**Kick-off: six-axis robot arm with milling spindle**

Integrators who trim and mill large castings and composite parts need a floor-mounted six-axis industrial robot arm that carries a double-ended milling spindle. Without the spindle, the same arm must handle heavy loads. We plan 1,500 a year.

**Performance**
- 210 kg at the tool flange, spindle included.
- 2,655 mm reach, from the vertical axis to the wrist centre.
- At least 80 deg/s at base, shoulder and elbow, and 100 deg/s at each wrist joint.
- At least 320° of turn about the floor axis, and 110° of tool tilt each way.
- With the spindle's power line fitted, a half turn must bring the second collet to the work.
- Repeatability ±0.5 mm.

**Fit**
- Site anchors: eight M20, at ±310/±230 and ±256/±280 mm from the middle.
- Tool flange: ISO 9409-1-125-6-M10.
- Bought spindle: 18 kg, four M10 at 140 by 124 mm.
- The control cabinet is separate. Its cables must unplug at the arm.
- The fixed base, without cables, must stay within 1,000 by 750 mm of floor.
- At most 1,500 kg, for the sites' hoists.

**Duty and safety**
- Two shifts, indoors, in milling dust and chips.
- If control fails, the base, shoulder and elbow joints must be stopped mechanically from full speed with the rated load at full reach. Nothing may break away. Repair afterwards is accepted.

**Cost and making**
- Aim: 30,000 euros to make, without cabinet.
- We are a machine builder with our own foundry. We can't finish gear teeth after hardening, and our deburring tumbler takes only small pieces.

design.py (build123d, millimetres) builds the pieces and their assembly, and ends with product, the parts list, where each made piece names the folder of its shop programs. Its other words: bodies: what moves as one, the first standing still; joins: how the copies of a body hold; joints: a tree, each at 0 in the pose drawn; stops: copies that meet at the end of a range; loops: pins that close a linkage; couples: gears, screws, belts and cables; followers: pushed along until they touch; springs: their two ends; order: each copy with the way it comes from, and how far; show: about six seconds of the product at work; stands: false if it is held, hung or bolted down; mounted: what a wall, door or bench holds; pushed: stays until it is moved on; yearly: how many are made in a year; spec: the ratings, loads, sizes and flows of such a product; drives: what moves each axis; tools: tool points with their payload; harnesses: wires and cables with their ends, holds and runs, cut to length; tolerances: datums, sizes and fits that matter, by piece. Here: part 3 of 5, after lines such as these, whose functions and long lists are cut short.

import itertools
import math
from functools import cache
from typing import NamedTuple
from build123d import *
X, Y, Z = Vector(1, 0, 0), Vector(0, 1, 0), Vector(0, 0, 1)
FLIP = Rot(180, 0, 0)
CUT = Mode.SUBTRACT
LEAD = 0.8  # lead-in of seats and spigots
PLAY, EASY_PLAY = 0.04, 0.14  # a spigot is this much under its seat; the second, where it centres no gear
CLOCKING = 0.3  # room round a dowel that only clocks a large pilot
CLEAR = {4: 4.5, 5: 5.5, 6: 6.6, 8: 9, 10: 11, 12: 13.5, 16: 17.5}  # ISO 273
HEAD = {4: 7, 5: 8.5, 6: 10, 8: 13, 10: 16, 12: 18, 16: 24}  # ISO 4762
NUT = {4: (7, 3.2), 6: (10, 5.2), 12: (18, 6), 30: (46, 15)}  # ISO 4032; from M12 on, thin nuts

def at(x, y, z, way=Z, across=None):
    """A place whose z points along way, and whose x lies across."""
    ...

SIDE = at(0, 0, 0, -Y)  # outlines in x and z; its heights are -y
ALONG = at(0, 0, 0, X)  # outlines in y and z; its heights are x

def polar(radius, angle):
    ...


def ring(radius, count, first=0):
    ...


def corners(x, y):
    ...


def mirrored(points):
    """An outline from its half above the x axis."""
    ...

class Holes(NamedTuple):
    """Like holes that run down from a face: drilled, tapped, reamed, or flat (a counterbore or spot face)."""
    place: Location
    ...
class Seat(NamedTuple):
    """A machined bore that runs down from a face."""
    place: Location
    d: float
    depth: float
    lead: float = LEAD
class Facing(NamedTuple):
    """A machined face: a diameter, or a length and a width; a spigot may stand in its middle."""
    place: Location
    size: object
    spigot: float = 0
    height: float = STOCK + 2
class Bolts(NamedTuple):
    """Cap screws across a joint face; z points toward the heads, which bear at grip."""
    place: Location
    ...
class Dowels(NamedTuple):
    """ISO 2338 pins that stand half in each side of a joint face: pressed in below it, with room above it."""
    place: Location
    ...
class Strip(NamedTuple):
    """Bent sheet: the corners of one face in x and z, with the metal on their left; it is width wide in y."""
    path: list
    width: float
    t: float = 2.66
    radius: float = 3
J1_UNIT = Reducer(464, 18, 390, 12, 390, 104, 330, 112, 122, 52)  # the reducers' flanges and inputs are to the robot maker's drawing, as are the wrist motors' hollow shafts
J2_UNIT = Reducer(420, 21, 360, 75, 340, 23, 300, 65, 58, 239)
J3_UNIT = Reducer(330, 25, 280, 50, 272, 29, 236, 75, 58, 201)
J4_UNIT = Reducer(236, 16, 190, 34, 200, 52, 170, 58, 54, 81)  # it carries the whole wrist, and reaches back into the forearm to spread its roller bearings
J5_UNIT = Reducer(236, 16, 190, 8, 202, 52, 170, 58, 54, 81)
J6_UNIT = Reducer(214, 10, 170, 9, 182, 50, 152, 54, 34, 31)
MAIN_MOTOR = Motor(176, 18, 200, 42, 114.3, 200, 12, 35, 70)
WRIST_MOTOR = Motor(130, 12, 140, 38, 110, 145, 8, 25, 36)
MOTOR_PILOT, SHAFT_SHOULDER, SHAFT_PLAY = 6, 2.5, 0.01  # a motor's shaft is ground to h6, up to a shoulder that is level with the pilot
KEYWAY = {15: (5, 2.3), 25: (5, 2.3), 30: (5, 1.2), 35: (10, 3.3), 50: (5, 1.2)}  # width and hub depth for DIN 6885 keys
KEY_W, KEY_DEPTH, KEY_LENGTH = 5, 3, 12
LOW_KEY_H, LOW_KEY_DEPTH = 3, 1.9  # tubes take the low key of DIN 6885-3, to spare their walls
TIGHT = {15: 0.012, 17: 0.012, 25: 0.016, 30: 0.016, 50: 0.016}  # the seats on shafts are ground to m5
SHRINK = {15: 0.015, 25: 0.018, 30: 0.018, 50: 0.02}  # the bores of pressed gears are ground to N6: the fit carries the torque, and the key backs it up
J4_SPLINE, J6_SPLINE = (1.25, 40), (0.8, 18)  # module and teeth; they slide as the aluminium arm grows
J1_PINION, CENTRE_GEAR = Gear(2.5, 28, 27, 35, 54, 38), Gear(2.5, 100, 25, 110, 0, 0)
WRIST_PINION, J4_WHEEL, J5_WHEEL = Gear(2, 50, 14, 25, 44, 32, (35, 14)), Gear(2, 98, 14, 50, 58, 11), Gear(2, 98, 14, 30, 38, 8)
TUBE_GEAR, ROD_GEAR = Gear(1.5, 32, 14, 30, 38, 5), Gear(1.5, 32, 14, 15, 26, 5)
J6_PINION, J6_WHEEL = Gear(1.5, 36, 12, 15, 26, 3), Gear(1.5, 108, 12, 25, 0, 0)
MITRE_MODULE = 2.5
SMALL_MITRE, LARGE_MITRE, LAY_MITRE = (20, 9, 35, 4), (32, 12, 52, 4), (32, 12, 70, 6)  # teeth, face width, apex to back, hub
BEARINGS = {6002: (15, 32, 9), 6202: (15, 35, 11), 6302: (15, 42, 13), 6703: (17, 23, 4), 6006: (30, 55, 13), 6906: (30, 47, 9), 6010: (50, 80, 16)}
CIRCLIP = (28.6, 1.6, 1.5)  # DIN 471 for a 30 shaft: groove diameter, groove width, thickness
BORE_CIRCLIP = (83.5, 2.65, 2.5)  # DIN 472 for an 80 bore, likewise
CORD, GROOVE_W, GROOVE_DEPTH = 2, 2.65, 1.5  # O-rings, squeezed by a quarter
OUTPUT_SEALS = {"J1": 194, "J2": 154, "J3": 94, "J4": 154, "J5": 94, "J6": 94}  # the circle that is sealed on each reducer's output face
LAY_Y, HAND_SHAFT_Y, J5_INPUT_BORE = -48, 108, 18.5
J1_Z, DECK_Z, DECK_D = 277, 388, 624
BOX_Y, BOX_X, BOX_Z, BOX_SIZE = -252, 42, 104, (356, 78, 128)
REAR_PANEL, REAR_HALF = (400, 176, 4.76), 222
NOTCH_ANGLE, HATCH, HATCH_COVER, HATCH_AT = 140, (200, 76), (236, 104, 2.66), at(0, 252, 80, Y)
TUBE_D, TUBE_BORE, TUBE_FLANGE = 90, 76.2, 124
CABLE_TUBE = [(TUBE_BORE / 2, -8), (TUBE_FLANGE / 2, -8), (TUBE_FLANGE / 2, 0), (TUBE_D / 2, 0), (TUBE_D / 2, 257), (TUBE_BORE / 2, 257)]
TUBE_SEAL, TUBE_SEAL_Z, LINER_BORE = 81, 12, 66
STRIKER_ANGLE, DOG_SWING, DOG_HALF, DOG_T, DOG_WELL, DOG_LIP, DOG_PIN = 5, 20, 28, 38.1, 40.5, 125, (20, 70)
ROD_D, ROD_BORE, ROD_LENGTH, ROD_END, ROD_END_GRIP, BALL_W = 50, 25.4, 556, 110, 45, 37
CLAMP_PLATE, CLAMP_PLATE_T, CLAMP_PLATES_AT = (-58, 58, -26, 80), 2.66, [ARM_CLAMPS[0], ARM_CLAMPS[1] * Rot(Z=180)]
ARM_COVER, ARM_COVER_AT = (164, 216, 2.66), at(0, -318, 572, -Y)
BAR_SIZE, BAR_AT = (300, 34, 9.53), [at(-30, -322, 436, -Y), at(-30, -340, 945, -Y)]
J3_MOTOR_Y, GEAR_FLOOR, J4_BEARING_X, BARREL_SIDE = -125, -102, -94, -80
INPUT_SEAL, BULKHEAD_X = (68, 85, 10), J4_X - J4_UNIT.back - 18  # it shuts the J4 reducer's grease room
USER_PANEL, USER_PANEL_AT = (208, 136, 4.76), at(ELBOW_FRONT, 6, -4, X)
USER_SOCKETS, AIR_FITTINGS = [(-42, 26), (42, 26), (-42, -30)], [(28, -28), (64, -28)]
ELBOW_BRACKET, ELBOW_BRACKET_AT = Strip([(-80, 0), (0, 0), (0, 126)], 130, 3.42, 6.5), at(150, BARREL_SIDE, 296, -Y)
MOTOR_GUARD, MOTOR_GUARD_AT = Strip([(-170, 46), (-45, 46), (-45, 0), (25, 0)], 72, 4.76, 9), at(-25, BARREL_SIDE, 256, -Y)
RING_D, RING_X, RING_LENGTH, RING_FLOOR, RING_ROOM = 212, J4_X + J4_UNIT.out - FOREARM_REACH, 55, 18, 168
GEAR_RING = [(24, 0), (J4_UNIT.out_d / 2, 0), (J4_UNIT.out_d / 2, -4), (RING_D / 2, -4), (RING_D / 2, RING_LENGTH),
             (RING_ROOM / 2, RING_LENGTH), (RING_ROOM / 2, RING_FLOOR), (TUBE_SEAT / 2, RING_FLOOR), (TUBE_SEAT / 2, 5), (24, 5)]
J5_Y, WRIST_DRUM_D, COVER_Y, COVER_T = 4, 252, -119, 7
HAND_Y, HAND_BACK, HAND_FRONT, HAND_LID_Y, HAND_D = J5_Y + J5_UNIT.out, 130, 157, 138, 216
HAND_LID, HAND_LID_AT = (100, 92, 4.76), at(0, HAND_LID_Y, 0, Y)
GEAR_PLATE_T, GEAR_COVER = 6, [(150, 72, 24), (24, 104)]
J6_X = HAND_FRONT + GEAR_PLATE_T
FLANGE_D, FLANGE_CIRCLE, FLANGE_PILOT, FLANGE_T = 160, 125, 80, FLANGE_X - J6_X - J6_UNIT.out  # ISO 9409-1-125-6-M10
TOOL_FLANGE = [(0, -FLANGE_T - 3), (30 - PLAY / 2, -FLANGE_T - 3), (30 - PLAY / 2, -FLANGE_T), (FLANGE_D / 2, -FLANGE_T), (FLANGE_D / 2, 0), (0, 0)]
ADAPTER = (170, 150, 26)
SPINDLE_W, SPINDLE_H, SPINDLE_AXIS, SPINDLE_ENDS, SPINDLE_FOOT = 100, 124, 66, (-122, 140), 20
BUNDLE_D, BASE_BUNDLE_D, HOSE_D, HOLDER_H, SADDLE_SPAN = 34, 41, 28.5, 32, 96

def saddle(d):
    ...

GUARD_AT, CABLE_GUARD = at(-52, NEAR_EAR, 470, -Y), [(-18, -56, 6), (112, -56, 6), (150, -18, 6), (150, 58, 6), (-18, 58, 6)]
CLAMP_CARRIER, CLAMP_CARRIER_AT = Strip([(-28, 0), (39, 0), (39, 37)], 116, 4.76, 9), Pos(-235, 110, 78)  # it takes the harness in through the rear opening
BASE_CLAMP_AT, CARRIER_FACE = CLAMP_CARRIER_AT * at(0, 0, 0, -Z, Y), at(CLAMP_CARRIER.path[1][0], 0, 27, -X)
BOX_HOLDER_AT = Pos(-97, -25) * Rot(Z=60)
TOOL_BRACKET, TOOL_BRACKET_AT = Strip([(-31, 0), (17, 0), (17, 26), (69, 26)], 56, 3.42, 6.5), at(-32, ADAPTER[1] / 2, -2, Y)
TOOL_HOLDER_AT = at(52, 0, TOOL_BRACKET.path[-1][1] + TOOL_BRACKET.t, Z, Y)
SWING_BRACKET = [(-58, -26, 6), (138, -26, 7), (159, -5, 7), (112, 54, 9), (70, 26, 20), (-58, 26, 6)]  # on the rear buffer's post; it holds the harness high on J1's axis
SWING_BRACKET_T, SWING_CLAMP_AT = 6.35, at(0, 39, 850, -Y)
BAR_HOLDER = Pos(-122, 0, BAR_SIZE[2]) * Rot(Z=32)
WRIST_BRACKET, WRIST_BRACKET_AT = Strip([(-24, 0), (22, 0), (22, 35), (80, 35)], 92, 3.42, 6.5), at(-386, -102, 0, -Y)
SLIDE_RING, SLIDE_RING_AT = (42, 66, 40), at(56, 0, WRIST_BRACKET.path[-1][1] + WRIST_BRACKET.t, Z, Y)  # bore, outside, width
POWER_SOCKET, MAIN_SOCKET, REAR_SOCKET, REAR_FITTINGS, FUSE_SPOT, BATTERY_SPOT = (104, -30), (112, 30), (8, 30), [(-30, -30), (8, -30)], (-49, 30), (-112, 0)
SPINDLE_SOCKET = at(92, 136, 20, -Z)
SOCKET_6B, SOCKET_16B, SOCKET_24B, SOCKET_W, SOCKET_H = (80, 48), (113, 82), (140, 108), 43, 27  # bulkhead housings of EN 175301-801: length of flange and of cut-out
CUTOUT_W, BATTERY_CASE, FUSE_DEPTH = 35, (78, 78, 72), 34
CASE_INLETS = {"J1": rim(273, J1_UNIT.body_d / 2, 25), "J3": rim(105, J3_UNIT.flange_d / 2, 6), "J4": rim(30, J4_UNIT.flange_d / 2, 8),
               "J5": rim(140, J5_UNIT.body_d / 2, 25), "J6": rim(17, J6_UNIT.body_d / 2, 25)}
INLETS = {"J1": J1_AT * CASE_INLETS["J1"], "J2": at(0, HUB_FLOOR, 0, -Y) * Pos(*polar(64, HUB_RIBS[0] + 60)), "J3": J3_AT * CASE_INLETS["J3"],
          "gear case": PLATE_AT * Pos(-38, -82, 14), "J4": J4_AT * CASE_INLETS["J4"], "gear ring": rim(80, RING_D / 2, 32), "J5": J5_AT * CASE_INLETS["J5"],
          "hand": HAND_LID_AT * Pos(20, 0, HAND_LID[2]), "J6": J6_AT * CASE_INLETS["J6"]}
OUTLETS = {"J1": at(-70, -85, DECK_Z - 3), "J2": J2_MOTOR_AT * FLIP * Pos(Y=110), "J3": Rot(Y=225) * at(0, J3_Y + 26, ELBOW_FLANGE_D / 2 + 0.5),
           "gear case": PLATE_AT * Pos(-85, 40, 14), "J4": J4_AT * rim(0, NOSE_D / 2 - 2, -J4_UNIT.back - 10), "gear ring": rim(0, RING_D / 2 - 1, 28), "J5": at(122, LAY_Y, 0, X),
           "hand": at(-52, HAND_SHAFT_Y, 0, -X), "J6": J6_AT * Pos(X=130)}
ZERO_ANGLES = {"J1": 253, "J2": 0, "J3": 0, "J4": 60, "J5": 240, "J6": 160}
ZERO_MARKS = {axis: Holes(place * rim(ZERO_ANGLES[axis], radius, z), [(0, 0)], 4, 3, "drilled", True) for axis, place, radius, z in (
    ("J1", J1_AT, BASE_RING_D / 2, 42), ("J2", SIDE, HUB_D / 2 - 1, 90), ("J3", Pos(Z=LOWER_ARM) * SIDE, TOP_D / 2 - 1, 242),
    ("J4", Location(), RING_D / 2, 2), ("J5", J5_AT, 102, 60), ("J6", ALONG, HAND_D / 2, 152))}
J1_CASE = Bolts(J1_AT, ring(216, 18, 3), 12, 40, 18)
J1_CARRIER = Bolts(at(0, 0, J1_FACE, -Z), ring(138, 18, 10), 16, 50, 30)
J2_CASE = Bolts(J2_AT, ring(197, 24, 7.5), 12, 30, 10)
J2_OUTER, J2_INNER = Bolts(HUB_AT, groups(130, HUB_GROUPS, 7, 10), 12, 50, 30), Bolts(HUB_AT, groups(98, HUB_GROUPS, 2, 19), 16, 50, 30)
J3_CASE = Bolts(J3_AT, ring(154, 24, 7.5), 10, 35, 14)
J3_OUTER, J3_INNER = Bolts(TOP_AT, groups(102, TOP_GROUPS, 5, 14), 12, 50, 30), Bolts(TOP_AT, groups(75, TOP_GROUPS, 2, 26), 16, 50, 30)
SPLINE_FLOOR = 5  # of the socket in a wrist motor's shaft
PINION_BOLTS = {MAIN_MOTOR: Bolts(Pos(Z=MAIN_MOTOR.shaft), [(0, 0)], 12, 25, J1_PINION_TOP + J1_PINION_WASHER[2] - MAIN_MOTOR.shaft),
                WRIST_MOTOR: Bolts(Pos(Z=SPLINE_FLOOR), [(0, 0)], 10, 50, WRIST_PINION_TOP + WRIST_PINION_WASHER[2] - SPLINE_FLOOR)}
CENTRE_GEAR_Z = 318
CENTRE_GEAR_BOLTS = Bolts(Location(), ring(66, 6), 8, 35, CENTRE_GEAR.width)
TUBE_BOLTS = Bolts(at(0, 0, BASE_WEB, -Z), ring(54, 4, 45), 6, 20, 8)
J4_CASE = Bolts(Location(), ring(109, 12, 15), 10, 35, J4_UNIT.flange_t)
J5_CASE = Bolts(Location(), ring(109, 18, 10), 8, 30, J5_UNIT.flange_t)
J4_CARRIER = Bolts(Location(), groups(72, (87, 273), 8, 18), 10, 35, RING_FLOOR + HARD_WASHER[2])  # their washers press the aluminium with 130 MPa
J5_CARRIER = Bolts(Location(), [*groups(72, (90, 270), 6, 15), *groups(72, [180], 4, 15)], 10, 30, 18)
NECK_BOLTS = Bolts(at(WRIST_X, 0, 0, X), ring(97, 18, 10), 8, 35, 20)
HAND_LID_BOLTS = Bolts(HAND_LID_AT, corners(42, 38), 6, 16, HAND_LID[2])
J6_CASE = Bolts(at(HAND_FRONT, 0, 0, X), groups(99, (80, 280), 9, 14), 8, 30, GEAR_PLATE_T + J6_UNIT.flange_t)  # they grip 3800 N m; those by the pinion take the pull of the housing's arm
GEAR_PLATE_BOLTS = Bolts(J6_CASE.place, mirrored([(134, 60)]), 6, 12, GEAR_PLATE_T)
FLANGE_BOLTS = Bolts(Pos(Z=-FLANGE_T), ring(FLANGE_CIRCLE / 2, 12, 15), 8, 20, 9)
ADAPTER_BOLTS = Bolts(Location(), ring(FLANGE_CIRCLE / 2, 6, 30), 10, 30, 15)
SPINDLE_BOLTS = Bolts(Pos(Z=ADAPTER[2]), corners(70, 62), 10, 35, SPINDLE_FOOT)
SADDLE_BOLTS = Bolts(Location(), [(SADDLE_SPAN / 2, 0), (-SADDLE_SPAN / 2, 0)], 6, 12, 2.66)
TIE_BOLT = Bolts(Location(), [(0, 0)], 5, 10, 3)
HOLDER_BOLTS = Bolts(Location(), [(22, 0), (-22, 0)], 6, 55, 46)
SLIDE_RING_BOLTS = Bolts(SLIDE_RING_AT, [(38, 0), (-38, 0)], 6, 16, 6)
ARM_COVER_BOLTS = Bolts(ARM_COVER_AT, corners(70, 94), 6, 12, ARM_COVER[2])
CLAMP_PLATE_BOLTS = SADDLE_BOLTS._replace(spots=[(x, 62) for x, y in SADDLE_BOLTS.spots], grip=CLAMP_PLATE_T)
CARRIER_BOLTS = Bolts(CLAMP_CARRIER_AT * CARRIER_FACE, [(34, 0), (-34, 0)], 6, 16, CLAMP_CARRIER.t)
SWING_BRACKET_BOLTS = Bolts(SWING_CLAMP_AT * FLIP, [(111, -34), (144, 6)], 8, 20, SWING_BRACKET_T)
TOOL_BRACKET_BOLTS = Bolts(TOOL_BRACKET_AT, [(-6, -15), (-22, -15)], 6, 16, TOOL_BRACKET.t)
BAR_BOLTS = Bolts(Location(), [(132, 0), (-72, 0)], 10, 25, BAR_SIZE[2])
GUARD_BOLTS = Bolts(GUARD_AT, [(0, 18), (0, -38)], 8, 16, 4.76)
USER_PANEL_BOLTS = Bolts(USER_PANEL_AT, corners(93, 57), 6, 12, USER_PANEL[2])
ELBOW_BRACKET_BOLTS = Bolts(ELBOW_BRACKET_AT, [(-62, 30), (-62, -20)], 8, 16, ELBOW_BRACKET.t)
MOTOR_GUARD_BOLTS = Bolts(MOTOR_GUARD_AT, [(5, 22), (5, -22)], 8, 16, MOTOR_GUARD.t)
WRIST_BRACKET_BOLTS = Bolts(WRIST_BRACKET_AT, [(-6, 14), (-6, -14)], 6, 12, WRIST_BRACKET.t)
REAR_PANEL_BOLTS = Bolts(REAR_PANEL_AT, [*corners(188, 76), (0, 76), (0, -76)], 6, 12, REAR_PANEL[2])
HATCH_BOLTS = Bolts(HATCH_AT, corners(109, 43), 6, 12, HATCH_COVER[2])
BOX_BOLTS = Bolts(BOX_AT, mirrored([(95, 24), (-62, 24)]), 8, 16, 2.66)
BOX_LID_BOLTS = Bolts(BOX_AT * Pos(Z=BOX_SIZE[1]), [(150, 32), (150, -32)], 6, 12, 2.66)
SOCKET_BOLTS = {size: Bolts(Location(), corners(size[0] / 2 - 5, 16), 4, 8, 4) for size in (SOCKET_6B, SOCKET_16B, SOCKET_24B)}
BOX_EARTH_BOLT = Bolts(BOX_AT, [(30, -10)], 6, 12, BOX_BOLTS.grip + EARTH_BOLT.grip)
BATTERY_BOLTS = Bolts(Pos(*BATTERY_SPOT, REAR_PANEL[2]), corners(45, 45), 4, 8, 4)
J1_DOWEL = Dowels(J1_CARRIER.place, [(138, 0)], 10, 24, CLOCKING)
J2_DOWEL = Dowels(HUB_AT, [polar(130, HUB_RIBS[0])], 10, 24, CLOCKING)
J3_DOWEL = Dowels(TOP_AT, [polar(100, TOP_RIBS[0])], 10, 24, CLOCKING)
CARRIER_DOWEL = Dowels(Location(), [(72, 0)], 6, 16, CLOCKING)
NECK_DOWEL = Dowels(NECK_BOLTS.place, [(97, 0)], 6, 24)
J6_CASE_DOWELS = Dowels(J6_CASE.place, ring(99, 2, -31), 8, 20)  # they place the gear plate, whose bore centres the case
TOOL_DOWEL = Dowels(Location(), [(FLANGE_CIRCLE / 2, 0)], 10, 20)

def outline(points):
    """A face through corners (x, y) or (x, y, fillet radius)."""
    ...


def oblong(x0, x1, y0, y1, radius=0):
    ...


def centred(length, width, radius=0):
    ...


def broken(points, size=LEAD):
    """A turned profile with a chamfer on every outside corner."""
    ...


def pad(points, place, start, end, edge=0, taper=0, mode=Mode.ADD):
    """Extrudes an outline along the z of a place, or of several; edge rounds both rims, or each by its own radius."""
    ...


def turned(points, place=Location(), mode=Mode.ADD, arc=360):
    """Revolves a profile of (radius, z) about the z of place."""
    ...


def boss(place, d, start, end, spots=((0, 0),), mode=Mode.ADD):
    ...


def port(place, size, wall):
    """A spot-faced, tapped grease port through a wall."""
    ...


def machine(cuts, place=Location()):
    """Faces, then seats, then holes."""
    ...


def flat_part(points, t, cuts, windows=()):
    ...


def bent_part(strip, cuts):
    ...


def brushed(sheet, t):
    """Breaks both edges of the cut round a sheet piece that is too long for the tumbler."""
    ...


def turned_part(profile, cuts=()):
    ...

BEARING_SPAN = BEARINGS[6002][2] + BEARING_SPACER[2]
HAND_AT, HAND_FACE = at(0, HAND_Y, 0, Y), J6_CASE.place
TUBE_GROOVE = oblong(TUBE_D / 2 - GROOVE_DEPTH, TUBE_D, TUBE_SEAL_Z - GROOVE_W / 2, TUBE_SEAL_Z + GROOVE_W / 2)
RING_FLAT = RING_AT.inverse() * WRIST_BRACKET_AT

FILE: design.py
RING_CUTS = [Seat(Pos(LAY_Y, 0, RING_FLOOR), 32, 9), Seat(Pos(LAY_Y, 0, RING_FLOOR - 9), 24, 2, 0), Facing(RING_FLAT, (64, 70)),
             *port(INLETS["gear ring"], 6, 23)[1:], *port(OUTLETS["gear ring"], 12, 22), ZERO_MARKS["J4"],
             J4_CARRIER._replace(grip=RING_FLOOR).clear(), CARRIER_DOWEL.above(), NECK_BOLTS.on(Pos(Z=RING_LENGTH)).tapped(), NECK_DOWEL.on(Pos(Z=RING_LENGTH)).below(), WRIST_BRACKET_BOLTS.on(RING_FLAT).tapped()]
FLANGE_DOWEL = Dowels(Pos(Z=-FLANGE_T), [(-FLANGE_CIRCLE / 2, 0)], 6, 16, CLOCKING)
FLANGE_CUTS = [Seat(Location(), FLANGE_PILOT, 8), FLANGE_BOLTS.sunk(FLANGE_T - FLANGE_BOLTS.grip), FLANGE_BOLTS.clear(), FLANGE_DOWEL.above(), ADAPTER_BOLTS.tapped(FLANGE_T + 1), TOOL_DOWEL.below()]
ADAPTER_SPIGOT = 4
ADAPTER_CUTS = [ADAPTER_BOLTS.sunk(ADAPTER[2] - ADAPTER_BOLTS.grip), ADAPTER_BOLTS.clear(), TOOL_DOWEL.above(), SPINDLE_BOLTS.tapped(ADAPTER[2] + 1), TOOL_BRACKET_BOLTS.tapped()]


def make_cable_tube():
    with BuildPart() as tube:
        turned(broken(CABLE_TUBE))
        turned(TUBE_GROOVE, mode=CUT)
        machine([TUBE_BOLTS.on(FLIP).clear()])
    return tube.part


def make_gear_ring():
    return turned_part(GEAR_RING, RING_CUTS)


def make_tool_flange():
    return turned_part(TOOL_FLANGE, FLANGE_CUTS)


def make_spindle_adapter():
    with BuildPart() as adapter:
        pad(centred(*ADAPTER[:2], 4), Location(), 0, ADAPTER[2])
        boss(Location(), FLANGE_PILOT - PLAY, -ADAPTER_SPIGOT, 0)
        chamfer(adapter.edges().sort_by(Axis.Z)[0], LEAD)
        machine(ADAPTER_CUTS)
    return adapter.part


# ---------------------------------------------------------------- gears and shafts
BACKLASH = 0.05  # times the module
# The gears run at up to 16.6 m/s. The hob leaves stock on their flanks; after hardening, bore and face are ground, and on these a gear shop
# hones the flanks to this grade of ISO 1328, as this shop has no machine for hard teeth
FLANK_STOCK, FLANK_GRADE = 0.02, 5


def flank(module, teeth, radius, backlash):
    """Half the angle that an involute tooth spans at a radius."""
    involute = lambda angle: math.tan(angle) - angle
    base = module * teeth / 2 * math.cos(math.radians(20))
    return math.degrees((math.pi / 2 - backlash) / teeth + involute(math.radians(20)) - involute(math.acos(min(base / radius, 1))))


def keyed_bore(d, start, end):
    width, depth = KEYWAY[round(d)]
    boss(Location(), d, start, end, mode=CUT)
    pad(oblong(0, round(d) / 2 + depth, -width / 2 - 0.01, width / 2 + 0.01), Location(), start, end, mode=CUT)


def ground_bore(gear):
    return gear.bore if gear in (J1_PINION, WRIST_PINION, CENTRE_GEAR) else gear.bore - SHRINK[gear.bore]


def toothed(module, teeth, start, end, mode=Mode.ADD):
    """A wheel or a spline; taken away, the socket for that spline."""
    backlash, room = (0, 0.1) if mode == CUT else (BACKLASH, 0)
    radii = [module * (teeth / 2 + step) + room for step in (-1.25, -0.8, -0.2, 0.4, 1)]
    with BuildSketch(Plane.XY.offset(start), mode=Mode.PRIVATE) as section:
        with BuildLine():
            with BuildLine(mode=Mode.PRIVATE) as tooth:
                sides = [[polar(r, side * flank(module, teeth, r, backlash)) for r in radii] for side in (-1, 1)]
                for side in sides:
                    Spline(side)
                ThreePointArc(sides[0][-1], (radii[-1], 0), sides[1][-1])
                Line(sides[1][0], polar(radii[0], 360 / teeth - flank(module, teeth, radii[0], backlash)))
            add([Rot(Z=360 * k / teeth) * edge for k in range(teeth) for edge in tooth.edges()])
        make_face()
    extrude(section.sketch, end - start, Z, mode=mode)


def spur_gear(gear, cuts=()):
    (module, teeth, width, _, hub_d, hub, recess), bore = gear, ground_bore(gear)
    with BuildPart() as wheel:
        toothed(module, teeth, hub, hub + width)
        if hub:
            boss(Location(), hub_d, 0, hub)
        if cuts:
            machine(cuts)
        else:
            keyed_bore(bore, 0, hub + width)
        machine([Seat(Pos(Z=hub + width), *recess or (bore, hub + width), 0.5), Seat(FLIP, bore, 1, 0.5)])
    return wheel.part


def make_j1_pinion():
    return spur_gear(J1_PINION)


def make_centre_gear():
    return spur_gear(CENTRE_GEAR, [CENTRE_GEAR_BOLTS.clear()])


def make_wrist_pinion():
    return spur_gear(WRIST_PINION)


def make_j4_gear():
    return spur_gear(J4_WHEEL)


def make_j5_gear():
    return spur_gear(J5_WHEEL)


def make_tube_gear():
    return spur_gear(TUBE_GEAR)


def make_rod_gear():
    return spur_gear(ROD_GEAR)


def make_j6_pinion():
    return spur_gear(J6_PINION)


def make_j6_gear():
    return spur_gear(J6_WHEEL)


class Shaft(NamedTuple):
    """Bright bar, or drawn tube of so thick a wall, measured along its link's axis. Each step is a diameter and its end; the largest stays
    as drawn, and gears and bearings are pressed on cold up to the shoulders. A spline is cut on the end that has its tip diameter.
    A tube may be reamed from both ends, to a diameter and a depth."""
    wall: float
    start: float
    steps: list
    keys: tuple
    spline: tuple = ()
    reamed: tuple = ()

    @property
    def bore(self):
        return self.wall and max(self.steps)[0] - 2 * self.wall

    @property
    def mouth(self):
        return self.reamed[0] if self.reamed else self.bore

    def spans(self):
        ends = [end - self.start for d, end in self.steps]
        return [(d, start, end) for (d, _), start, end in zip(self.steps, [0, *ends], ends)]

    def splined(self):
        return next(span for d, *span in self.spans() if math.isclose(d, self.spline[0] * (self.spline[1] + 2)))

    def seat(self, key):
        return next(d for d, end in self.steps if key < end)

    def key_floor(self, key):
        return self.seat(key) / 2 - (LOW_KEY_DEPTH if self.bore else KEY_DEPTH)


# The J4 shaft is located in the elbow, the other two at the wrist. Tolerances and heat move their rear ends by 2.8 at most: the J5 wheel
# runs 4 clear on each side, its bearing floats in a through seat, and both splines have 4 or more of end room
J4_SHAFT = Shaft(6.35, -119, [(50, J4_BEARING_X + BEARINGS[6010][2]), (53.975, 733), (46.5, 745), (52.5, 769)], (-110,), J4_SPLINE)
J5_SHAFT = Shaft(6.35, -154, [(30, -123), (34.925, 875), (30, 907)], (-132, 897), reamed=(BEARINGS[6703][1], 250))
STEADIES = (86, 663)  # two small bearings float in the J5 shaft's reamed seats; so joined, the two shafts whirl at 4100 rpm, and run at 2945 at most
J6_SHAFT = Shaft(0, -185, [(16, -157), (12, -147), (17 - PLAY, STEADIES[0]), (17, STEADIES[0] + 4), (17.462, STEADIES[1]), (17, STEADIES[1] + 4), (17 - PLAY, 914), (15, 942 + BEARING_SPAN)], (923,), J6_SPLINE)
LAY_TUBE = Shaft(J5_SHAFT.wall, -366, [(30, -334), (34.925, -84), (30, -51)], (-356, -60))
LAY_ROD = Shaft(0, -401, [(15, -373), (17 - PLAY, -364), (20.637, -49), (15, -18.5)], (-382, -27))
CROSS_SHAFT = Shaft(0, -110, [(15, -80), (17.462, 63), (15, 89.5)], (-90, 81))
HAND_SHAFT = Shaft(0, 18.5, [(15, 45), (19.05, 126), (15, 156.5)], (27, 145))
SHAFT_LEAD, LEAD_SLOPE = 0.3, 4


def shaft_profile(bore, spans, stock=0):
    """The steps in (radius, z), with a lead-in on each edge of the two ends."""
    (first, _), *middle, (last, length) = [(d / 2, z) for d, *ends in spans for z in ends]
    lead, inside, run = SHAFT_LEAD + stock, bore / 2, SHAFT_LEAD * LEAD_SLOPE
    mouths = [(inside + SHAFT_LEAD, length), (inside, length - run), (inside, run), (inside + SHAFT_LEAD, 0)] if bore else [(0, length), (0, 0)]
    return [(first - lead, 0), (first, lead * LEAD_SLOPE), *middle, (last, length - lead * LEAD_SLOPE), (last - lead, length), *mouths]


def shaft(size):
    with BuildPart() as bar:
        turned(shaft_profile(size.mouth, [(d + TIGHT.get(d, 0), *ends) for d, *ends in size.spans()]))
        if size.reamed:
            turned(oblong(size.bore / 2, size.mouth / 2 + 1, size.reamed[1], size.spans()[-1][2] - size.reamed[1]))
        if size.spline:
            with BuildPart(mode=CUT):
                boss(Location(), 2 * max(size.steps)[0], *size.splined())
                with BuildPart(mode=CUT):
                    toothed(*size.spline, *size.splined())
        for key in size.keys:
            with BuildSketch(Plane.YZ.offset(size.key_floor(key))):
                with Locations((0, key - size.start)):
                    SlotOverall(KEY_LENGTH, KEY_W, rotation=90)
            extrude(amount=KEY_W, mode=CUT)
    return bar.part


def make_j4_shaft():
    return shaft(J4_SHAFT)


def make_j5_shaft():
    return shaft(J5_SHAFT)


def make_j6_shaft():
    return shaft(J6_SHAFT)


def make_lay_tube():
    return shaft(LAY_TUBE)


def make_lay_shaft():
    return shaft(LAY_ROD)


def make_cross_shaft():
    return shaft(CROSS_SHAFT)


def make_pinion_shaft():
    return shaft(HAND_SHAFT)


# ---------------------------------------------------------------- sheet metal
BOX = Strip([(-128, BOX_SIZE[1]), (-BOX_SIZE[0] / 2, BOX_SIZE[1]), (-BOX_SIZE[0] / 2, 0), (BOX_SIZE[0] / 2, 0), (BOX_SIZE[0] / 2, BOX_SIZE[1]), (128, BOX_SIZE[1])], BOX_SIZE[2] - 6)
BOX_LID = Strip([(-BOX_SIZE[2] / 2, 2), (-BOX_SIZE[2] / 2, BOX_SIZE[1]), (BOX_SIZE[2] / 2, BOX_SIZE[1]), (BOX_SIZE[2] / 2, 2)], BOX_SIZE[0])
BOX_OUTLETS = [at(-BOX_SIZE[0] / 2, -14, 35, -X), at(BOX_SIZE[0] / 2, -22, 42, X)]
BOX_NOTCH = (38, 26, 14, 8)  # half width, reach into the top, reach into the face, corner
BOX_SLOT, CLINCH_HOLE = (-18, 70, 58), 8.7  # the conduit leaves by this slot in the floor: its two ends and its depth
ELBOW_SADDLE = at(-ELBOW_BRACKET.t, 7, 98, -X)
FLANGE_NOTCH = oblong(-40, 32, -3, 40, 3)  # in the tool bracket's foot and riser, to clear the flange and the J6 reducer
OUTLET_BOLTS = Bolts(Location(), ring(20, 4, 45), 4, 12, 4)
BOX_CUTS = [BOX_BOLTS.on().clear(), BOX_EARTH_BOLT.on().clear(), HOLDER_BOLTS.on(BOX_HOLDER_AT * Pos(Z=BOX.t)).passed(4),
            Holes(Pos(Z=BOX_SIZE[1]), BOX_LID_BOLTS.spots, CLINCH_HOLE, 4), *[cut for place in BOX_OUTLETS for cut in (Holes(place, [(0, 0)], 26, 4), OUTLET_BOLTS.on(place).passed(4))]]
BOX_LID_CUTS = [BOX_LID_BOLTS.on(Pos(Z=BOX_SIZE[1]) * Rot(Z=-90)).clear()]
HAND_LID_CUTS = [HAND_LID_BOLTS.on().clear(), Holes(HAND_LID_AT.inverse() * INLETS["hand"], [(0, 0)], 6, 6, "tapped")]
ELBOW_BRACKET_CUTS = [ELBOW_BRACKET_BOLTS.on().clear(), SADDLE_BOLTS.on(ELBOW_SADDLE).passed(4)]
WRIST_BRACKET_CUTS = [WRIST_BRACKET_BOLTS.on().clear(), SLIDE_RING_BOLTS.passed(4)]
TOOL_BRACKET_CUTS = [TOOL_BRACKET_BOLTS.on().clear(), HOLDER_BOLTS.on(TOOL_HOLDER_AT).passed(4)]
CLAMP_CARRIER_CUTS = [CARRIER_BOLTS.on(CARRIER_FACE).clear(), SADDLE_BOLTS.on(CLAMP_CARRIER_AT.inverse() * BASE_CLAMP_AT).tapped(6)]
SWING_BRACKET_CUTS = [SWING_BRACKET_BOLTS.on(Pos(Z=SWING_BRACKET_T) * FLIP).clear(), SADDLE_BOLTS.on(Pos(Z=SWING_BRACKET_T)).tapped(8)]
CLAMP_PLATE_CUTS = [SADDLE_BOLTS.clear(), CLAMP_PLATE_BOLTS.clear(), Holes(Pos(Z=CLAMP_PLATE_T), [(side * x, y) for side in (1, -1) for x, y in ((48, 42), (34, 52), (34, 72))], 5, 4)]
GEAR_PLATE_CUTS = [Seat(Pos(Z=GEAR_PLATE_T), J6_UNIT.spigot_d, GEAR_PLATE_T + 0.5, 0.5), J6_CASE.on(Pos(Z=GEAR_PLATE_T)).passed(GEAR_PLATE_T + 1), GEAR_PLATE_BOLTS.on().clear(),
                   Holes(Pos(Z=GEAR_PLATE_T), J6_CASE_DOWELS.spots, J6_CASE_DOWELS.d + J6_CASE_DOWELS.room, GEAR_PLATE_T, "reamed"), *port(HAND_FACE.inverse() * OUTLETS["J6"], 12, GEAR_PLATE_T)[1:]]
BAR_CUTS = [BAR_BOLTS.clear(), HOLDER_BOLTS.on(BAR_HOLDER).tapped(11)]
USER_WINDOWS, REAR_WINDOWS = [(spot, SOCKET_6B) for spot in USER_SOCKETS], [(POWER_SOCKET, SOCKET_24B), (MAIN_SOCKET, SOCKET_16B), (REAR_SOCKET, SOCKET_6B)]
USER_PANEL_CUTS = [USER_PANEL_BOLTS.on().clear(), Holes(Pos(Z=USER_PANEL[2]), AIR_FITTINGS, 12.5, 6), *[SOCKET_BOLTS[size].on(Pos(*spot, USER_PANEL[2])).tapped(6) for spot, size in USER_WINDOWS]]
REAR_PANEL_CUTS = [REAR_PANEL_BOLTS.on().clear(), BATTERY_BOLTS.tapped(6), Holes(Pos(Z=REAR_PANEL[2]), [*REAR_FITTINGS, FUSE_SPOT], 12.5, 6),
                   *[SOCKET_BOLTS[size].on(Pos(*spot, REAR_PANEL[2])).tapped(6) for spot, size in REAR_WINDOWS]]


def make_connector_box():
    return brushed(bent_part(BOX, BOX_CUTS), BOX.t)


def make_box_lid():
    half, down, back, corner = BOX_NOTCH
    with BuildPart() as lid:
        add(bent_part(BOX_LID, BOX_LID_CUTS))
        pad(oblong(BOX_SIZE[2] / 2 - back, BOX_SIZE[2], -half, half, corner), Location(), BOX_SIZE[1] - down, 100, mode=CUT)
        pad(oblong(*BOX_SLOT[:2], -2 * corner, BOX_SLOT[2], corner), ALONG, -BOX_SIZE[2], 0, mode=CUT)
    return brushed(lid.part, BOX_LID.t)


def make_harness_clamp():
    return bent_part(saddle(BUNDLE_D), [SADDLE_BOLTS.clear()])


def make_base_clamp():
    return bent_part(saddle(BASE_BUNDLE_D), [SADDLE_BOLTS.clear()])


def make_elbow_bracket():
    return bent_part(ELBOW_BRACKET, ELBOW_BRACKET_CUTS)


def make_swing_bracket():
    return flat_part(SWING_BRACKET, SWING_BRACKET_T, SWING_BRACKET_CUTS)


def make_motor_guard():
    return bent_part(MOTOR_GUARD, [MOTOR_GUARD_BOLTS.on().clear()])


def make_wrist_bracket():
    return bent_part(WRIST_BRACKET, WRIST_BRACKET_CUTS)


def make_tool_bracket():
    with BuildPart() as bracket:
        add(bent_part(TOOL_BRACKET, TOOL_BRACKET_CUTS))
        pad(FLANGE_NOTCH, Location(), 0, TOOL_HOLDER_AT.position.Z, mode=CUT)
    return bracket.part


def make_clamp_carrier():
    return bent_part(CLAMP_CARRIER, CLAMP_CARRIER_CUTS)


def make_clamp_plate():
    return flat_part(oblong(*CLAMP_PLATE, 5), CLAMP_PLATE_T, CLAMP_PLATE_CUTS)


def make_cable_guard():
    return flat_part(CABLE_GUARD, GUARD_BOLTS.grip, [GUARD_BOLTS.on().clear()])


def make_arm_cover():
    return flat_part(centred(*ARM_COVER[:2], 6), ARM_COVER[2], [ARM_COVER_BOLTS.on().clear()])


def make_hatch_cover():
    return flat_part(centred(*HATCH_COVER[:2], 6), HATCH_COVER[2], [HATCH_BOLTS.on().clear()])


def make_stand_off_bar():
    return flat_part(centred(*BAR_SIZE[:2], 5), BAR_SIZE[2], BAR_CUTS)


def make_user_panel():
    return flat_part(centred(*USER_PANEL[:2], 6), USER_PANEL[2], USER_PANEL_CUTS, [(spot, (size[1], CUTOUT_W)) for spot, size in USER_WINDOWS])


def make_rear_panel():
    return flat_part(centred(*REAR_PANEL[:2], 6), REAR_PANEL[2], REAR_PANEL_CUTS, [*[(spot, (size[1], CUTOUT_W)) for spot, size in REAR_WINDOWS], (BATTERY_SPOT, (80, 80))])


def make_mitre_lid():
    return flat_part(centred(*HAND_LID[:2], 8), HAND_LID[2], HAND_LID_CUTS)


def gear_plate(cuts):
    with BuildPart() as plate:
        boss(Location(), HAND_D, 0, GEAR_PLATE_T)
        pad(mirrored(GEAR_COVER), Location(), 0, GEAR_PLATE_T)
        machine(cuts)
    return plate.part


def make_gear_plate():
    """Ground on both faces and unpainted: it seats and centres the J6 reducer."""
    return gear_plate(GEAR_PLATE_CUTS)


# ---------------------------------------------------------------- bought: cycloidal reducers
CARRIER_HOLES = {  # screws and dowel in each output face, about z = 0
    "J1": ([J1_CARRIER.on()], J1_DOWEL.on()), "J2": ([J2_OUTER.on(), J2_INNER.on()], J2_DOWEL.on()), "J3": ([J3_OUTER.on(), J3_INNER.on()], J3_DOWEL.on()),
    "J4": ([J4_CARRIER], CARRIER_DOWEL), "J5": ([J5_CARRIER], CARRIER_DOWEL), "J6": ([FLANGE_BOLTS.on()], FLANGE_DOWEL.on())}
UNITS = {"J1": J1_UNIT, "J2": J2_UNIT, "J3": J3_UNIT, "J4": J4_UNIT, "J5": J5_UNIT, "J6": J6_UNIT}
CASE_BOLTS = {"J1": J1_CASE, "J2": J2_CASE, "J3": J3_CASE, "J4": J4_CASE, "J5": J5_CASE, "J6": J6_CASE._replace(grip=J6_UNIT.flange_t)}
LOBES = 39


def layers(unit):
    """The rear of the carrier, the two ends of the discs' room, and the width of a main bearing."""
    length = unit.back + unit.out
    return 1 - unit.back, round(0.24 * length) - unit.back, unit.out - (39 if length > 90 else 25), round(0.14 * length)


def make_reducer_case(axis):
    unit, bolts = UNITS[axis], CASE_BOLTS[axis].on()
    with BuildPart() as case:
        turned(broken([(unit.out_d / 2 + 0.5, -unit.back), ((unit.spigot_d - PLAY) / 2, -unit.back), ((unit.spigot_d - PLAY) / 2, 0), (unit.flange_d / 2, 0), (unit.flange_d / 2, unit.flange_t),
                       (unit.body_d / 2, unit.flange_t), (unit.body_d / 2, unit.front), (unit.out_d / 2 + 0.5, unit.front)], 1))
        low, high = disc_room(unit)
        for z in (low - 2, high + 0.2):  # shoulders of the main bearings
            turned(oblong(unit.out_d / 2 - 3, unit.out_d / 2 + 1, z, z + 1.8))
        ring_groove(unit.spigot_d)
        machine([bolts.clear(), *[bolts.sunk(unit.flange_t - bolts.grip)] * (bolts.grip < unit.flange_t)])
        for d, start, end in ((unit.flange_d, 0, unit.flange_t), (unit.body_d, unit.flange_t, unit.front)):  # the zero line
            pad([(d / 2 - 0.5, 0), (d / 2 + 0.5, -1), (d / 2 + 0.5, 1)], Rot(Z=ZERO_ANGLES[axis]), start, end, mode=CUT)
        if axis in CASE_INLETS:
            machine(port(CASE_INLETS[axis], 6, math.hypot(*tuple(CASE_INLETS[axis].position)[:2]) - unit.out_d / 2)[1:])
        if axis == "J6":
            machine([J6_CASE_DOWELS._replace(room=1).on().above()])  # the dowels' ends stand free in its flange
            for z in (32, 43):  # the seams of its rings
                turned([(unit.body_d / 2 - 0.8, z), (unit.body_d / 2 + 1, z - 1.8), (unit.body_d / 2 + 1, z + 1.8)], mode=CUT)
    return case.part


def bearing_stations(unit):
    _, low, high, width = layers(unit)
    return low - width - 2, min(high + 2, unit.front - width - 2)


def disc_room(unit):
    return layers(unit)[1], bearing_stations(unit)[1] - 2


def posts(unit):
    """Three pillars and three crankshafts pass through the discs."""
    return ring((unit.out_d + unit.bore) / 4 - 3, 6), (unit.out_d - unit.bore) / 4.5


def make_reducer_carrier(axis):
    unit, (screws, dowel) = UNITS[axis], CARRIER_HOLES[axis]
    rear, _, _, width = layers(unit)
    spots, post_d = posts(unit)
    with BuildPart() as carrier:
        turned(broken(oblong(unit.bore / 2, (unit.out_d - PLAY) / 2, rear, unit.out)))
        boss(Location(), unit.out_d + 2, *disc_room(unit), mode=CUT)
        boss(Location(), post_d, *disc_room(unit), spots)
        turned(oblong(unit.out_d / 2 - 4, unit.out_d, *bearing_stations(unit)), mode=CUT)
        for z in bearing_stations(unit):
            turned(oblong(unit.out_d / 2 - width, unit.out_d, z, z + width), mode=CUT)
        ring_groove(OUTPUT_SEALS[axis], Pos(Z=unit.out) * FLIP)
        boss(Location(), 12, rear, unit.out if axis == "J2" else disc_room(unit)[0], ring(unit.bore / 2, 3, 30), CUT)  # grease ways past the input
        if axis == "J2":
            boss(Location(), OUTPUT_SEALS[axis] - 10, unit.out - 3, unit.out, mode=CUT)
        machine([*[bolts.tapped() for bolts in screws], dowel.below(), *[Seat(Location(), 60, 4)] * (axis == "J6")], Pos(Z=unit.out))
    return carrier.part


def make_main_bearing(axis):
    unit = UNITS[axis]
    width = layers(unit)[3]
    with BuildPart() as bearing:
        turned(broken(oblong(unit.out_d / 2 - width, unit.out_d / 2 + 0.47, 0, width)))
    return bearing.part


def make_cycloid_disc(axis):  # drawn on centre, without the ring of pins
    unit = UNITS[axis]
    (low, high), (spots, post_d) = disc_room(unit), posts(unit)
    with BuildPart() as disc:
        with BuildSketch():
            with BuildLine():
                Spline([polar(unit.out_d * (0.496 - 0.014 * (k % 2)), 180 * k / LOBES) for k in range(2 * LOBES)], periodic=True)
            make_face()
            Circle(unit.bore / 2 + 3.5, mode=CUT)
            with Locations(*spots):
                Circle(post_d / 2, mode=CUT)
        extrude(amount=(high - low) / 2 - 0.2)
    return disc.part


def key_shape(width, height, length):
    """DIN 6885 A, lying along z with its underside on x = 0."""
    with BuildPart(mode=Mode.PRIVATE) as key:
        with BuildSketch(Plane.YZ):
            SlotOverall(length, width, rotation=90)
        extrude(amount=height)
    return key.part

def make_reducer_input(axis):
    unit = UNITS[axis]
    journal, stub = unit.bore / 2 - 0.03, (25 + TIGHT[25]) / 2
    with BuildPart() as gear:
        if axis == "J1":
            top = J1_Z - CENTRE_GEAR_Z
            turned(broken([(48, top - 8), (55 - PLAY / 2, top - 8), (55 - PLAY / 2, top), (76, top), (76, top + 22), (journal, top + 22), (journal, 80), (48, 80)]))
            machine([CENTRE_GEAR_BOLTS.tapped()], Pos(Z=top) * FLIP)
        elif axis in ("J2", "J3"):
            turned(broken([(0, -unit.back - 12), (journal, -unit.back - 12), (journal, 12), (14, 12), (14, unit.out - 8), (0, unit.out - 8)]))
            keyed_bore(MAIN_MOTOR.shaft_d + PLAY, -unit.back - 12, 47 - unit.back)
        elif axis == "J4":
            mouth, floor, collar = (-unit.back - depth for depth in (30, 5, 1))
            turned(broken([(18.5, floor), (20, floor), (20, mouth), (INPUT_SEAL[0] / 2, mouth), (INPUT_SEAL[0] / 2, collar), (journal, collar), (journal, 50), (18.5, 50)], 0.5))
            toothed(*J4_SPLINE, mouth, floor, CUT)
        elif axis == "J5":  # its mitre's teeth are cut on it, and it is bored for the cross shaft
            back = LAY_Y + SMALL_MITRE[2] - J5_Y
            add(Pos(Z=back) * FLIP * mitre(SMALL_MITRE, 25)[0])
            turned([(0, back), (17, back), (17, -4, 2), (journal, -4), (journal, 48), (0, 48)])
            boss(Location(), J5_INPUT_BORE, back - SMALL_MITRE[2], 48, mode=CUT)
        else:
            start, end = 141 - J6_X, 153 - J6_X
            turned(broken([(0, start), (stub, start), (stub, end), (16, end), (16, -4), (journal, -4), (journal, 48), (0, 48)], 0.4))
            add(Pos(12.5 - KEY_DEPTH, 0, (start + end) / 2) * key_shape(KEY_W, KEY_W, 10))
        low, high = disc_room(unit)
        turned(oblong(journal - 1, journal + 3, low + 0.05, high - 0.05))  # the sun gear
    return gear.part


# ---------------------------------------------------------------- bought: servo motors
def motor_layout(motor):
    """Air gap radius, the stack's two ends, and where the brake starts."""
    return round(0.29 * motor.square), -motor.flange_t - 6, 50 - motor.body, 32 - motor.body


def motor_sockets(motor):
    """Place and diameter of each socket on the terminal box; a main motor has one for each half of its winding."""
    row = {"motor A": (-41, 24), "motor B": (-8, 24), "brake": (20, 14), "encoder": (44, 14)} if motor is MAIN_MOTOR else {"motor": (-15, 24), "encoder": (19, 14)}
    return {name: (at(motor.square / 2 + 16, y, 14 - motor.body, -Z), d) for name, (y, d) in row.items()}


def make_motor_stator(motor):
    half, (gap, _, rear, brake) = motor.square / 2, motor_layout(motor)
    flat, box = half * 0.43, motor_sockets(motor)["encoder"][0].position.Y + 14
    with BuildPart() as stator:
        pad(centred(motor.square, motor.square, 14), Location(), -motor.flange_t, 0)
        pad(mirrored([(half - 1, flat, 8), (flat, half - 1, 8), (-flat, half - 1, 8), (1 - half, flat, 8)]), Location(), -motor.body, -motor.flange_t)
        turned(broken(oblong(32, (motor.pilot - PLAY) / 2, -2, MOTOR_PILOT)))
        pad(oblong(half - 32, half + 32, -box, box, 5), Location(), 26 - motor.body, 58 - motor.body)
        for place, d in motor_sockets(motor).values():
            boss(place, d, -12, 0)
        shaft_r, bearing_r = motor.shaft_d / 2 + SHAFT_SHOULDER + 0.5, motor.shaft_d
        turned([(0, 1), (shaft_r, 1), (shaft_r, -6), (bearing_r, -6), (bearing_r, -18), (gap + 0.6, -18), (gap + 0.6, rear - 2), (bearing_r, rear - 2), (bearing_r, rear - 16),
                (shaft_r, rear - 16), (shaft_r, brake), (0.7 * half, brake), (0.7 * half, -motor.body), (0, -motor.body)], mode=CUT)
        ring_groove(motor.pilot, FLIP)
        boss(Location(), CLEAR[motor.screw], -motor.flange_t, 0, ring(motor.circle / 2, 4, 45), CUT)
    return stator.part


def make_motor_rotor(motor):
    (gap, front, rear, _), radius = motor_layout(motor), motor.shaft_d / 2
    (width, depth), seat, journal = KEYWAY[motor.shaft_d], radius - SHAFT_PLAY / 2, radius + SHAFT_SHOULDER - 0.02
    with BuildPart() as rotor:
        turned([(0, motor.shaft), (radius - LEAD, motor.shaft), (seat, motor.shaft - LEAD), (seat, MOTOR_PILOT), (journal, MOTOR_PILOT), (journal, front), (gap, front), (gap, rear),
                (journal, rear), (journal, 2 - motor.body), (6, 2 - motor.body), (6, -18 - motor.body), (0, -18 - motor.body)])
        add(Pos(radius - 2, 0, 0.64 * motor.shaft) * key_shape(width, depth + 1.7, 0.55 * motor.shaft))
        if motor is WRIST_MOTOR:
            toothed(*J6_SPLINE, SPLINE_FLOOR, motor.shaft, CUT)
        machine([PINION_BOLTS[motor].tapped()])
    return rotor.part


def make_motor_bearing(motor):
    with BuildPart() as bearing:
        turned(broken(oblong(motor.shaft_d / 2 + SHAFT_SHOULDER, motor.shaft_d, 0, 12), 0.5))
    return bearing.part


def make_motor_brake(motor):
    with BuildPart() as brake:
        turned(oblong(motor.shaft_d / 2 + SHAFT_SHOULDER + 0.3, 0.35 * motor.square, 3 - motor.body, motor_layout(motor)[3]))
        turned(oblong(0.28 * motor.square, motor.square, 7 - motor.body, 12 - motor.body), mode=CUT)
    return brake.part


def make_motor_encoder(motor):
    with BuildPart() as encoder:
        turned([(6.3, 0), (0.35 * motor.square + 3, 0), (0.35 * motor.square + 3, -2), (28, -2), (28, -22), (32, -22), (32, -24), (0, -24), (0, -20), (6.3, -20)], Pos(Z=-motor.body))
    return encoder.part


def make_motor_cap(motor):
    root, tip = 0.82 * motor.square, 84
    with BuildPart() as cap:
        for wall, mode in ((0, Mode.ADD), (3, CUT)):
            loft([Pos(Z=-motor.body - z) * outline(centred(size - 2 * wall, size - 2 * wall, 0.3 * size)) for z, size in ((0, root), (10, root), (motor.cap - wall, tip))], ruled=True, mode=mode)
    return cap.part


# ---------------------------------------------------------------- bought: spindle, gears and small parts
SPINDLE_AT = at(0, 0, SPINDLE_AXIS, Y)


def make_spindle_body():
    low, high = SPINDLE_ENDS
    with BuildPart() as spindle:
        for start, end in ((low, low + 18), (low + 18, high - 18), (high - 18, high)):  # the frame between its end shields
            pad(centred(SPINDLE_W, SPINDLE_H - 4, 7), SPINDLE_AT, start, end, edge=2.5)
        pad(centred(*ADAPTER[:2], 8), Location(), 0, SPINDLE_FOOT, edge=2)
        turned([(0, low + 1), (43, low + 1), (42, low - 24, 4), (28, low - 26), (26, low - 36, 3), (0, low - 36)], SPINDLE_AT)
        boss(SPINDLE_AT, 10, low - 30, low - 6, ring(42, 8, 22.5), CUT)
        pad(oblong(-48, 13, -15, 40, 5), SPINDLE_SOCKET, -44, -20, edge=2)  # the terminal box
        boss(SPINDLE_SOCKET, 24, -20, 0)
        turned([(0, -200), (15.03, -200), (15.03, -72), (27, -72), (27, 92), (15.03, 92), (15.03, 200), (0, 200)], SPINDLE_AT, CUT)
        machine([SPINDLE_BOLTS.on().clear()])
    return spindle.part


def make_spindle_nose():
    high = SPINDLE_ENDS[1]
    with BuildPart() as nose:
        turned([(15.03, high), (43, high), (42, high + 27, 3), (24, high + 29), (23, high + 34), (15.03, high + 34)], SPINDLE_AT)
        boss(SPINDLE_AT, 10, high + 8, high + 32, ring(42, 8, 22.5), CUT)
    return nose.part


def make_spindle_shaft():
    low, high = SPINDLE_ENDS[0] - 80, SPINDLE_ENDS[1] + 76
    with BuildPart() as spindle:
        turned(broken([(6, low + 40), (6, low), (21, low), (21, low + 24), (15, low + 24), (15, -70), (26.5, -70), (26.5, 90), (15, 90), (15, high - 22), (18, high - 22), (18, high), (5, high), (5, high - 40),
                       (0, high - 40), (0, low + 40)], 1.2), SPINDLE_AT)
        boss(SPINDLE_AT, 6, low, low + 16, ring(21, 6, 30), CUT)
        boss(SPINDLE_AT, 6, high - 14, high, ring(18, 6, 30), CUT)
    return spindle.part


def mitre(size, bore):
    """A solid mitre wheel with hubs for a bore, its back on z = 0; spiral teeth are drawn straight"""
    teeth, face, apex, hub = size
    cone, slant = MITRE_MODULE * teeth / math.sqrt(2), math.sqrt(0.5)
    inner = 1 - face / cone
    radii = [cone + MITRE_MODULE * step for step in (-1.5, -0.1, 1)]
    on_cone = lambda r, scale: ((r * slant) * scale, apex - (2 * cone - r) * slant * scale)
    with BuildPart(mode=Mode.PRIVATE) as gear:
        root = cone - 1.25 * MITRE_MODULE
        turned([(0, 0), (bore / 2 + 4.5, 0), (bore / 2 + 4.5, hub), (on_cone(root, 1)[0] - 3, hub), (on_cone(root, 1)[0] - 3, on_cone(root, 1)[1] - 2.9), on_cone(root, 1), on_cone(root, inner), (0, on_cone(root, inner)[1])])
        with BuildSketch(mode=Mode.PRIVATE) as section:
            with BuildLine():
                sides = [[polar(r, side * flank(MITRE_MODULE, teeth / slant, r, 0.08)) for r in radii] for side in (-1, 1)]
                for side in sides:
                    ThreePointArc(*side)
                for k in (0, 2):
                    Line(sides[0][k], sides[1][k])
            make_face()
        with BuildPart(mode=Mode.PRIVATE) as tooth:
            loft([at(0, 0, apex - 2 * cone * slant * k, Vector(-slant, 0, slant), Vector(slant, 0, slant)) * section.face().scale(k, about=(0, 0, 0)) for k in (0.995, inner + 0.005)])
        add([Rot(Z=360 * k / teeth) * tooth.solid() for k in range(teeth)])
        toe = math.ceil(on_cone(root, inner)[1])
        boss(Location(), bore + 6, 0, toe)
    return gear.part, toe


def make_mitre_gear(size, bore):
    """Stock mitre gear with hub and bore to order."""
    with BuildPart() as gear:
        wheel, toe = mitre(size, bore)
        add(wheel)
        keyed_bore(bore - SHRINK[bore], 0, size[2])
        machine([Seat(place, bore - SHRINK[bore], 1, 0.5) for place in (FLIP, Pos(Z=toe))])
        if size is LAY_MITRE:  # the lay shaft's front bearing sits in its face
            machine([Seat(Pos(Z=toe), BEARINGS[6302][1], 17)])
    return gear.part


def make_rod_end():  # its ball is drawn as one with the eye
    with BuildPart() as eye:
        turned([(15, -BALL_W / 2), (18, -BALL_W / 2), (23, -12.5), (35, -12.5, 3), (35, 12.5, 3), (23, 12.5), (18, BALL_W / 2), (15, BALL_W / 2)], SIDE)
        turned([(0, -ROD_END), (14, -ROD_END), (15, 1 - ROD_END), (15, -42), (11, -28), (0, -28)])
    return eye.part


def make_bearing_ring(number, outer):  # balls, cage and seals are drawn as one with the outer ring
    d, outside, width = BEARINGS[number]
    middle, lip = (d / 2 + share * (outside - d) for share in (0.16, 0.38))
    with BuildPart() as race:
        turned(oblong(lip, outside / 2, 0, width) if outer else oblong(d / 2, middle, 0, width))
        if outer:
            turned(oblong(middle + 0.02, lip, 0.5, width - 0.5))
        room = 0.02 * (not outer)
        turned(oblong((middle + d / 2) / 2 - room, lip, width / 4 - room, 0.75 * width + room), mode=Mode.ADD if outer else CUT)  # the balls in their groove
    return race.part


@cache
def make_sleeve(bore, outside, length):
    """Bushes, washers and lip seals."""
    with BuildPart() as sleeve:
        turned(oblong(bore / 2, outside / 2, 0, length))
    return sleeve.part


def make_flanged_bush(bore, outside, length, flange, t):
    with BuildPart() as bush:
        turned([(bore / 2, t - length), (outside / 2, t - length), (outside / 2, 0), (flange / 2, 0), (flange / 2, t), (bore / 2, t, t)])
    return bush.part


def make_tube_liner():
    with BuildPart() as liner:
        turned([(LINER_BORE / 2, -14, 3), (TUBE_BORE / 2, -14), (TUBE_BORE / 2, 0), (43, 0), (43, 6, 2), (LINER_BORE / 2, 6, 7)])
    return liner.part


@cache
def make_screw(size, length):
    with BuildPart() as screw:
        turned([(0, -length), (size / 2 - 0.6, -length), (size / 2, 0.6 - length), (size / 2, 0), (HEAD[size] / 2, 0), (HEAD[size] / 2, 0.9 * size), (HEAD[size] / 2 - 0.1 * size, size), (0, size)])
        with BuildSketch(Plane.XY.offset(size)):
            RegularPolygon({4: 3, 5: 4, 6: 5}.get(size, size - 2) / 2, 6, major_radius=False)
        extrude(amount=-0.55 * size, mode=CUT)
    return screw.part


@cache
def make_nut(size):
    flats, height = NUT[size]
    with BuildPart() as nut:
        with BuildSketch():
            RegularPolygon(flats / 2, 6, major_radius=False)
            Circle(size / 2, mode=CUT)
        extrude(amount=height)
    return nut.part


def make_clinch_nut():
    with BuildPart() as nut:
        turned([(3, -0.9), (CLINCH_HOLE / 2, -0.9), (CLINCH_HOLE / 2, 0), (5.5, 0), (5.5, 4), (3, 4)])
    return nut.part


def make_set_screw(size, length):
    with BuildPart() as screw:
        turned([(0, -length), (size / 3, -length), (size / 2, size / 6 - length), (size / 2, 0), (0, 0)])
        pad(ring(0.29 * size, 6), Location(), -size / 3, 0, mode=CUT)
    return screw.part


@cache
def make_dowel(d, length):
    with BuildPart() as pin:
        turned(broken(oblong(0, d / 2, 0, length), d / 10))
    return pin.part


def make_dog_pin():
    d, length = DOG_PIN
    return turned_part(oblong(0, d / 2, -length, 0), [Holes(Location(), [(0, 0)], 8, 16, "tapped", True)])


def make_circlip():
    with BuildPart() as clip:
        with BuildSketch():
            with Locations((0, 0.7)):
                Circle(CIRCLIP[0] / 2 + 2.8)
            with Locations((-4.1, -16), (4.1, -16)):
                Rectangle(4, 6)
                Circle(1, mode=CUT)
            Circle(CIRCLIP[0] / 2, mode=CUT)
            Rectangle(4.2, 20, align=(Align.CENTER, Align.MAX), mode=CUT)
        extrude(amount=CIRCLIP[2])
    return clip.part


def make_bore_circlip():
    radius = BORE_CIRCLIP[0] / 2
    with BuildPart() as clip:
        with BuildSketch():
            Circle(radius)
            with Locations((0, -1.4)):
                Circle(radius - 5.6, mode=CUT)
            with Locations((-8, 5.6 - radius), (8, 5.6 - radius)):
                Rectangle(7, 7)
                Circle(1.5, mode=CUT)
            Rectangle(10, 2 * radius, align=(Align.CENTER, Align.MAX), mode=CUT)
        extrude(amount=BORE_CIRCLIP[2])
    return clip.part


def ring_bore(spigot):
    return round(spigot) + 6


def ring_groove(spigot, place=Location()):
    middle = (ring_bore(spigot) + CORD) / 2
    turned(oblong(middle - GROOVE_W / 2, middle + GROOVE_W / 2, 0, GROOVE_DEPTH), place, CUT)


@cache
def make_o_ring(spigot):
    with BuildPart() as seal:
        Torus((ring_bore(spigot) + CORD) / 2, CORD / 2)
    return seal.part


def make_buffer(d, height, stud):
    with BuildPart() as buffer:
        turned([(0, -1.5 * stud), (stud / 2, -1.5 * stud), (stud / 2, 0), (d / 2, 0), (d / 2, height, 3), (0, height)])
    return buffer.part


def make_grease_nipple():
    with BuildPart() as nipple:
        turned([(0, -4.5), (3, -4.5), (3, 4), (2, 6), (3.2, 8), (2, 10.5), (0, 10.5)])
        pad(ring(4.04, 6), Location(), 0, 3)
    return nipple.part


def make_screw_plug():
    with BuildPart() as plug:
        turned(broken([(0, -7), (6, -7), (6, 0), (10, 0), (10, 3), (0, 3)], 0.6))
        pad(ring(3.5, 6), Location(), -3, 3, mode=CUT)
    return plug.part


def make_hose_holder():
    with BuildPart() as holder:
        pad(oblong(-28, 28, 0, HOLDER_BOLTS.grip), SIDE, -14, 14)
        boss(Pos(Z=HOLDER_H) * SIDE, 44, -17, 17)
        for y in (-13, 9):
            boss(Pos(Z=HOLDER_H) * SIDE, 52, y, y + 4)  # ribs
        pad(oblong(-31, -27, HOLDER_H - 8, HOLDER_H + 12, 1.5), SIDE, -7, 7)  # the lid's catch
        for x, y in corners(21, 13):
            pad(centred(8, 12, 2), Pos(x, y, 10) * SIDE, -4, 4, mode=CUT)
        boss(Pos(Z=HOLDER_H) * SIDE, HOSE_D, -20, 20, mode=CUT)
        machine([HOLDER_BOLTS.clear(), HOLDER_BOLTS.sunk(10)])
    return holder.part


def make_slide_ring():
    bore, outside, width = SLIDE_RING
    with BuildPart() as guide:
        pad(centred(90, 30, 6), Location(), 0, SLIDE_RING_BOLTS.grip)
        turned(oblong(bore / 2, outside / 2, -width / 2, width / 2, 5), Pos(Z=outside / 2 + 2) * SIDE)
        for y in (-12, 2):
            turned(oblong(outside / 2 - 4, outside, y, y + 10), Pos(Z=outside / 2 + 2) * SIDE * Rot(Z=-20), CUT, 220)  # between its ribs
        machine([SLIDE_RING_BOLTS.on().clear()])
    return guide.part


def make_tie_mount():
    with BuildPart() as mount:
        pad([(-11, 0), (11, 0), (11, 11), (5, 9), (-5, 9), (-11, 11)], SIDE, -7.5, 7.5)
        machine([TIE_BOLT.clear(), TIE_BOLT.sunk(9)])
    return mount.part


@cache
def make_socket(size):
    length, cutout = size
    with BuildPart() as socket:
        pad(centred(length, SOCKET_W, 4), Location(), 0, 4)
        pad(centred(cutout + 10, SOCKET_W - 3, 6), Location(), 4, SOCKET_H)
        pad(centred(cutout - 26, SOCKET_W + 5, 3), Location(), 8, SOCKET_H - 4)  # the locking lever
        pad(centred(cutout - 2, CUTOUT_W - 2, 3), Location(), -14, 0)
        pad(centred(cutout + 2, 32, 4), Location(), SOCKET_H - 10, SOCKET_H, mode=CUT)
        pad(centred(cutout - 4, 30, 4), Location(), SOCKET_H - 16, SOCKET_H - 12, mode=CUT)
        pad(centred(cutout - 12, 27, 6), Location(), SOCKET_H - 12, SOCKET_H, mode=CUT)
        machine([SOCKET_BOLTS[size].clear()])
    return socket.part


@cache
def make_socket_insert(size, columns):
    with BuildPart() as insert:
        pad(centred(size[1] - 4, 30, 4), Location(), SOCKET_H - 16, SOCKET_H - 12)
        pad(centred(size[1] - 12, 27, 6), Location(), SOCKET_H - 12, SOCKET_H - 2)
        with Locations((0, 0, SOCKET_H - 2)), GridLocations((size[1] - 18) / columns, 5.5, columns, 4):
            Hole(1.5, 6)
    return insert.part


def make_fuse_holder():
    with BuildPart() as holder:
        turned(broken([(0, -FUSE_DEPTH), (5, -FUSE_DEPTH), (5, -14), (6, -14), (6, 0), (8, 0), (8, 4), (6, 4), (6, 14), (0, 14)], 0.4))
    return holder.part


def make_air_fitting():
    with BuildPart() as fitting:
        turned(broken([(0, -20), (6, -20), (6, 2), (7.5, 2), (7.5, 22), (0, 22)], 0.5))
        pad(ring(11, 6), Location(), 0, 8)
        boss(Location(), 8, -20, 22, mode=CUT)
    return fitting.part


def make_outlet():
    with BuildPart() as outlet:
        pad(centred(35, 35, 3), Location(), 0, 4)
        boss(Location(), 24, -30, 18)
        pad(ring(11.5, 6), Location(), -40, -30)  # the gland of its sealed back shell
        machine([OUTLET_BOLTS.on().clear()])
    return outlet.part
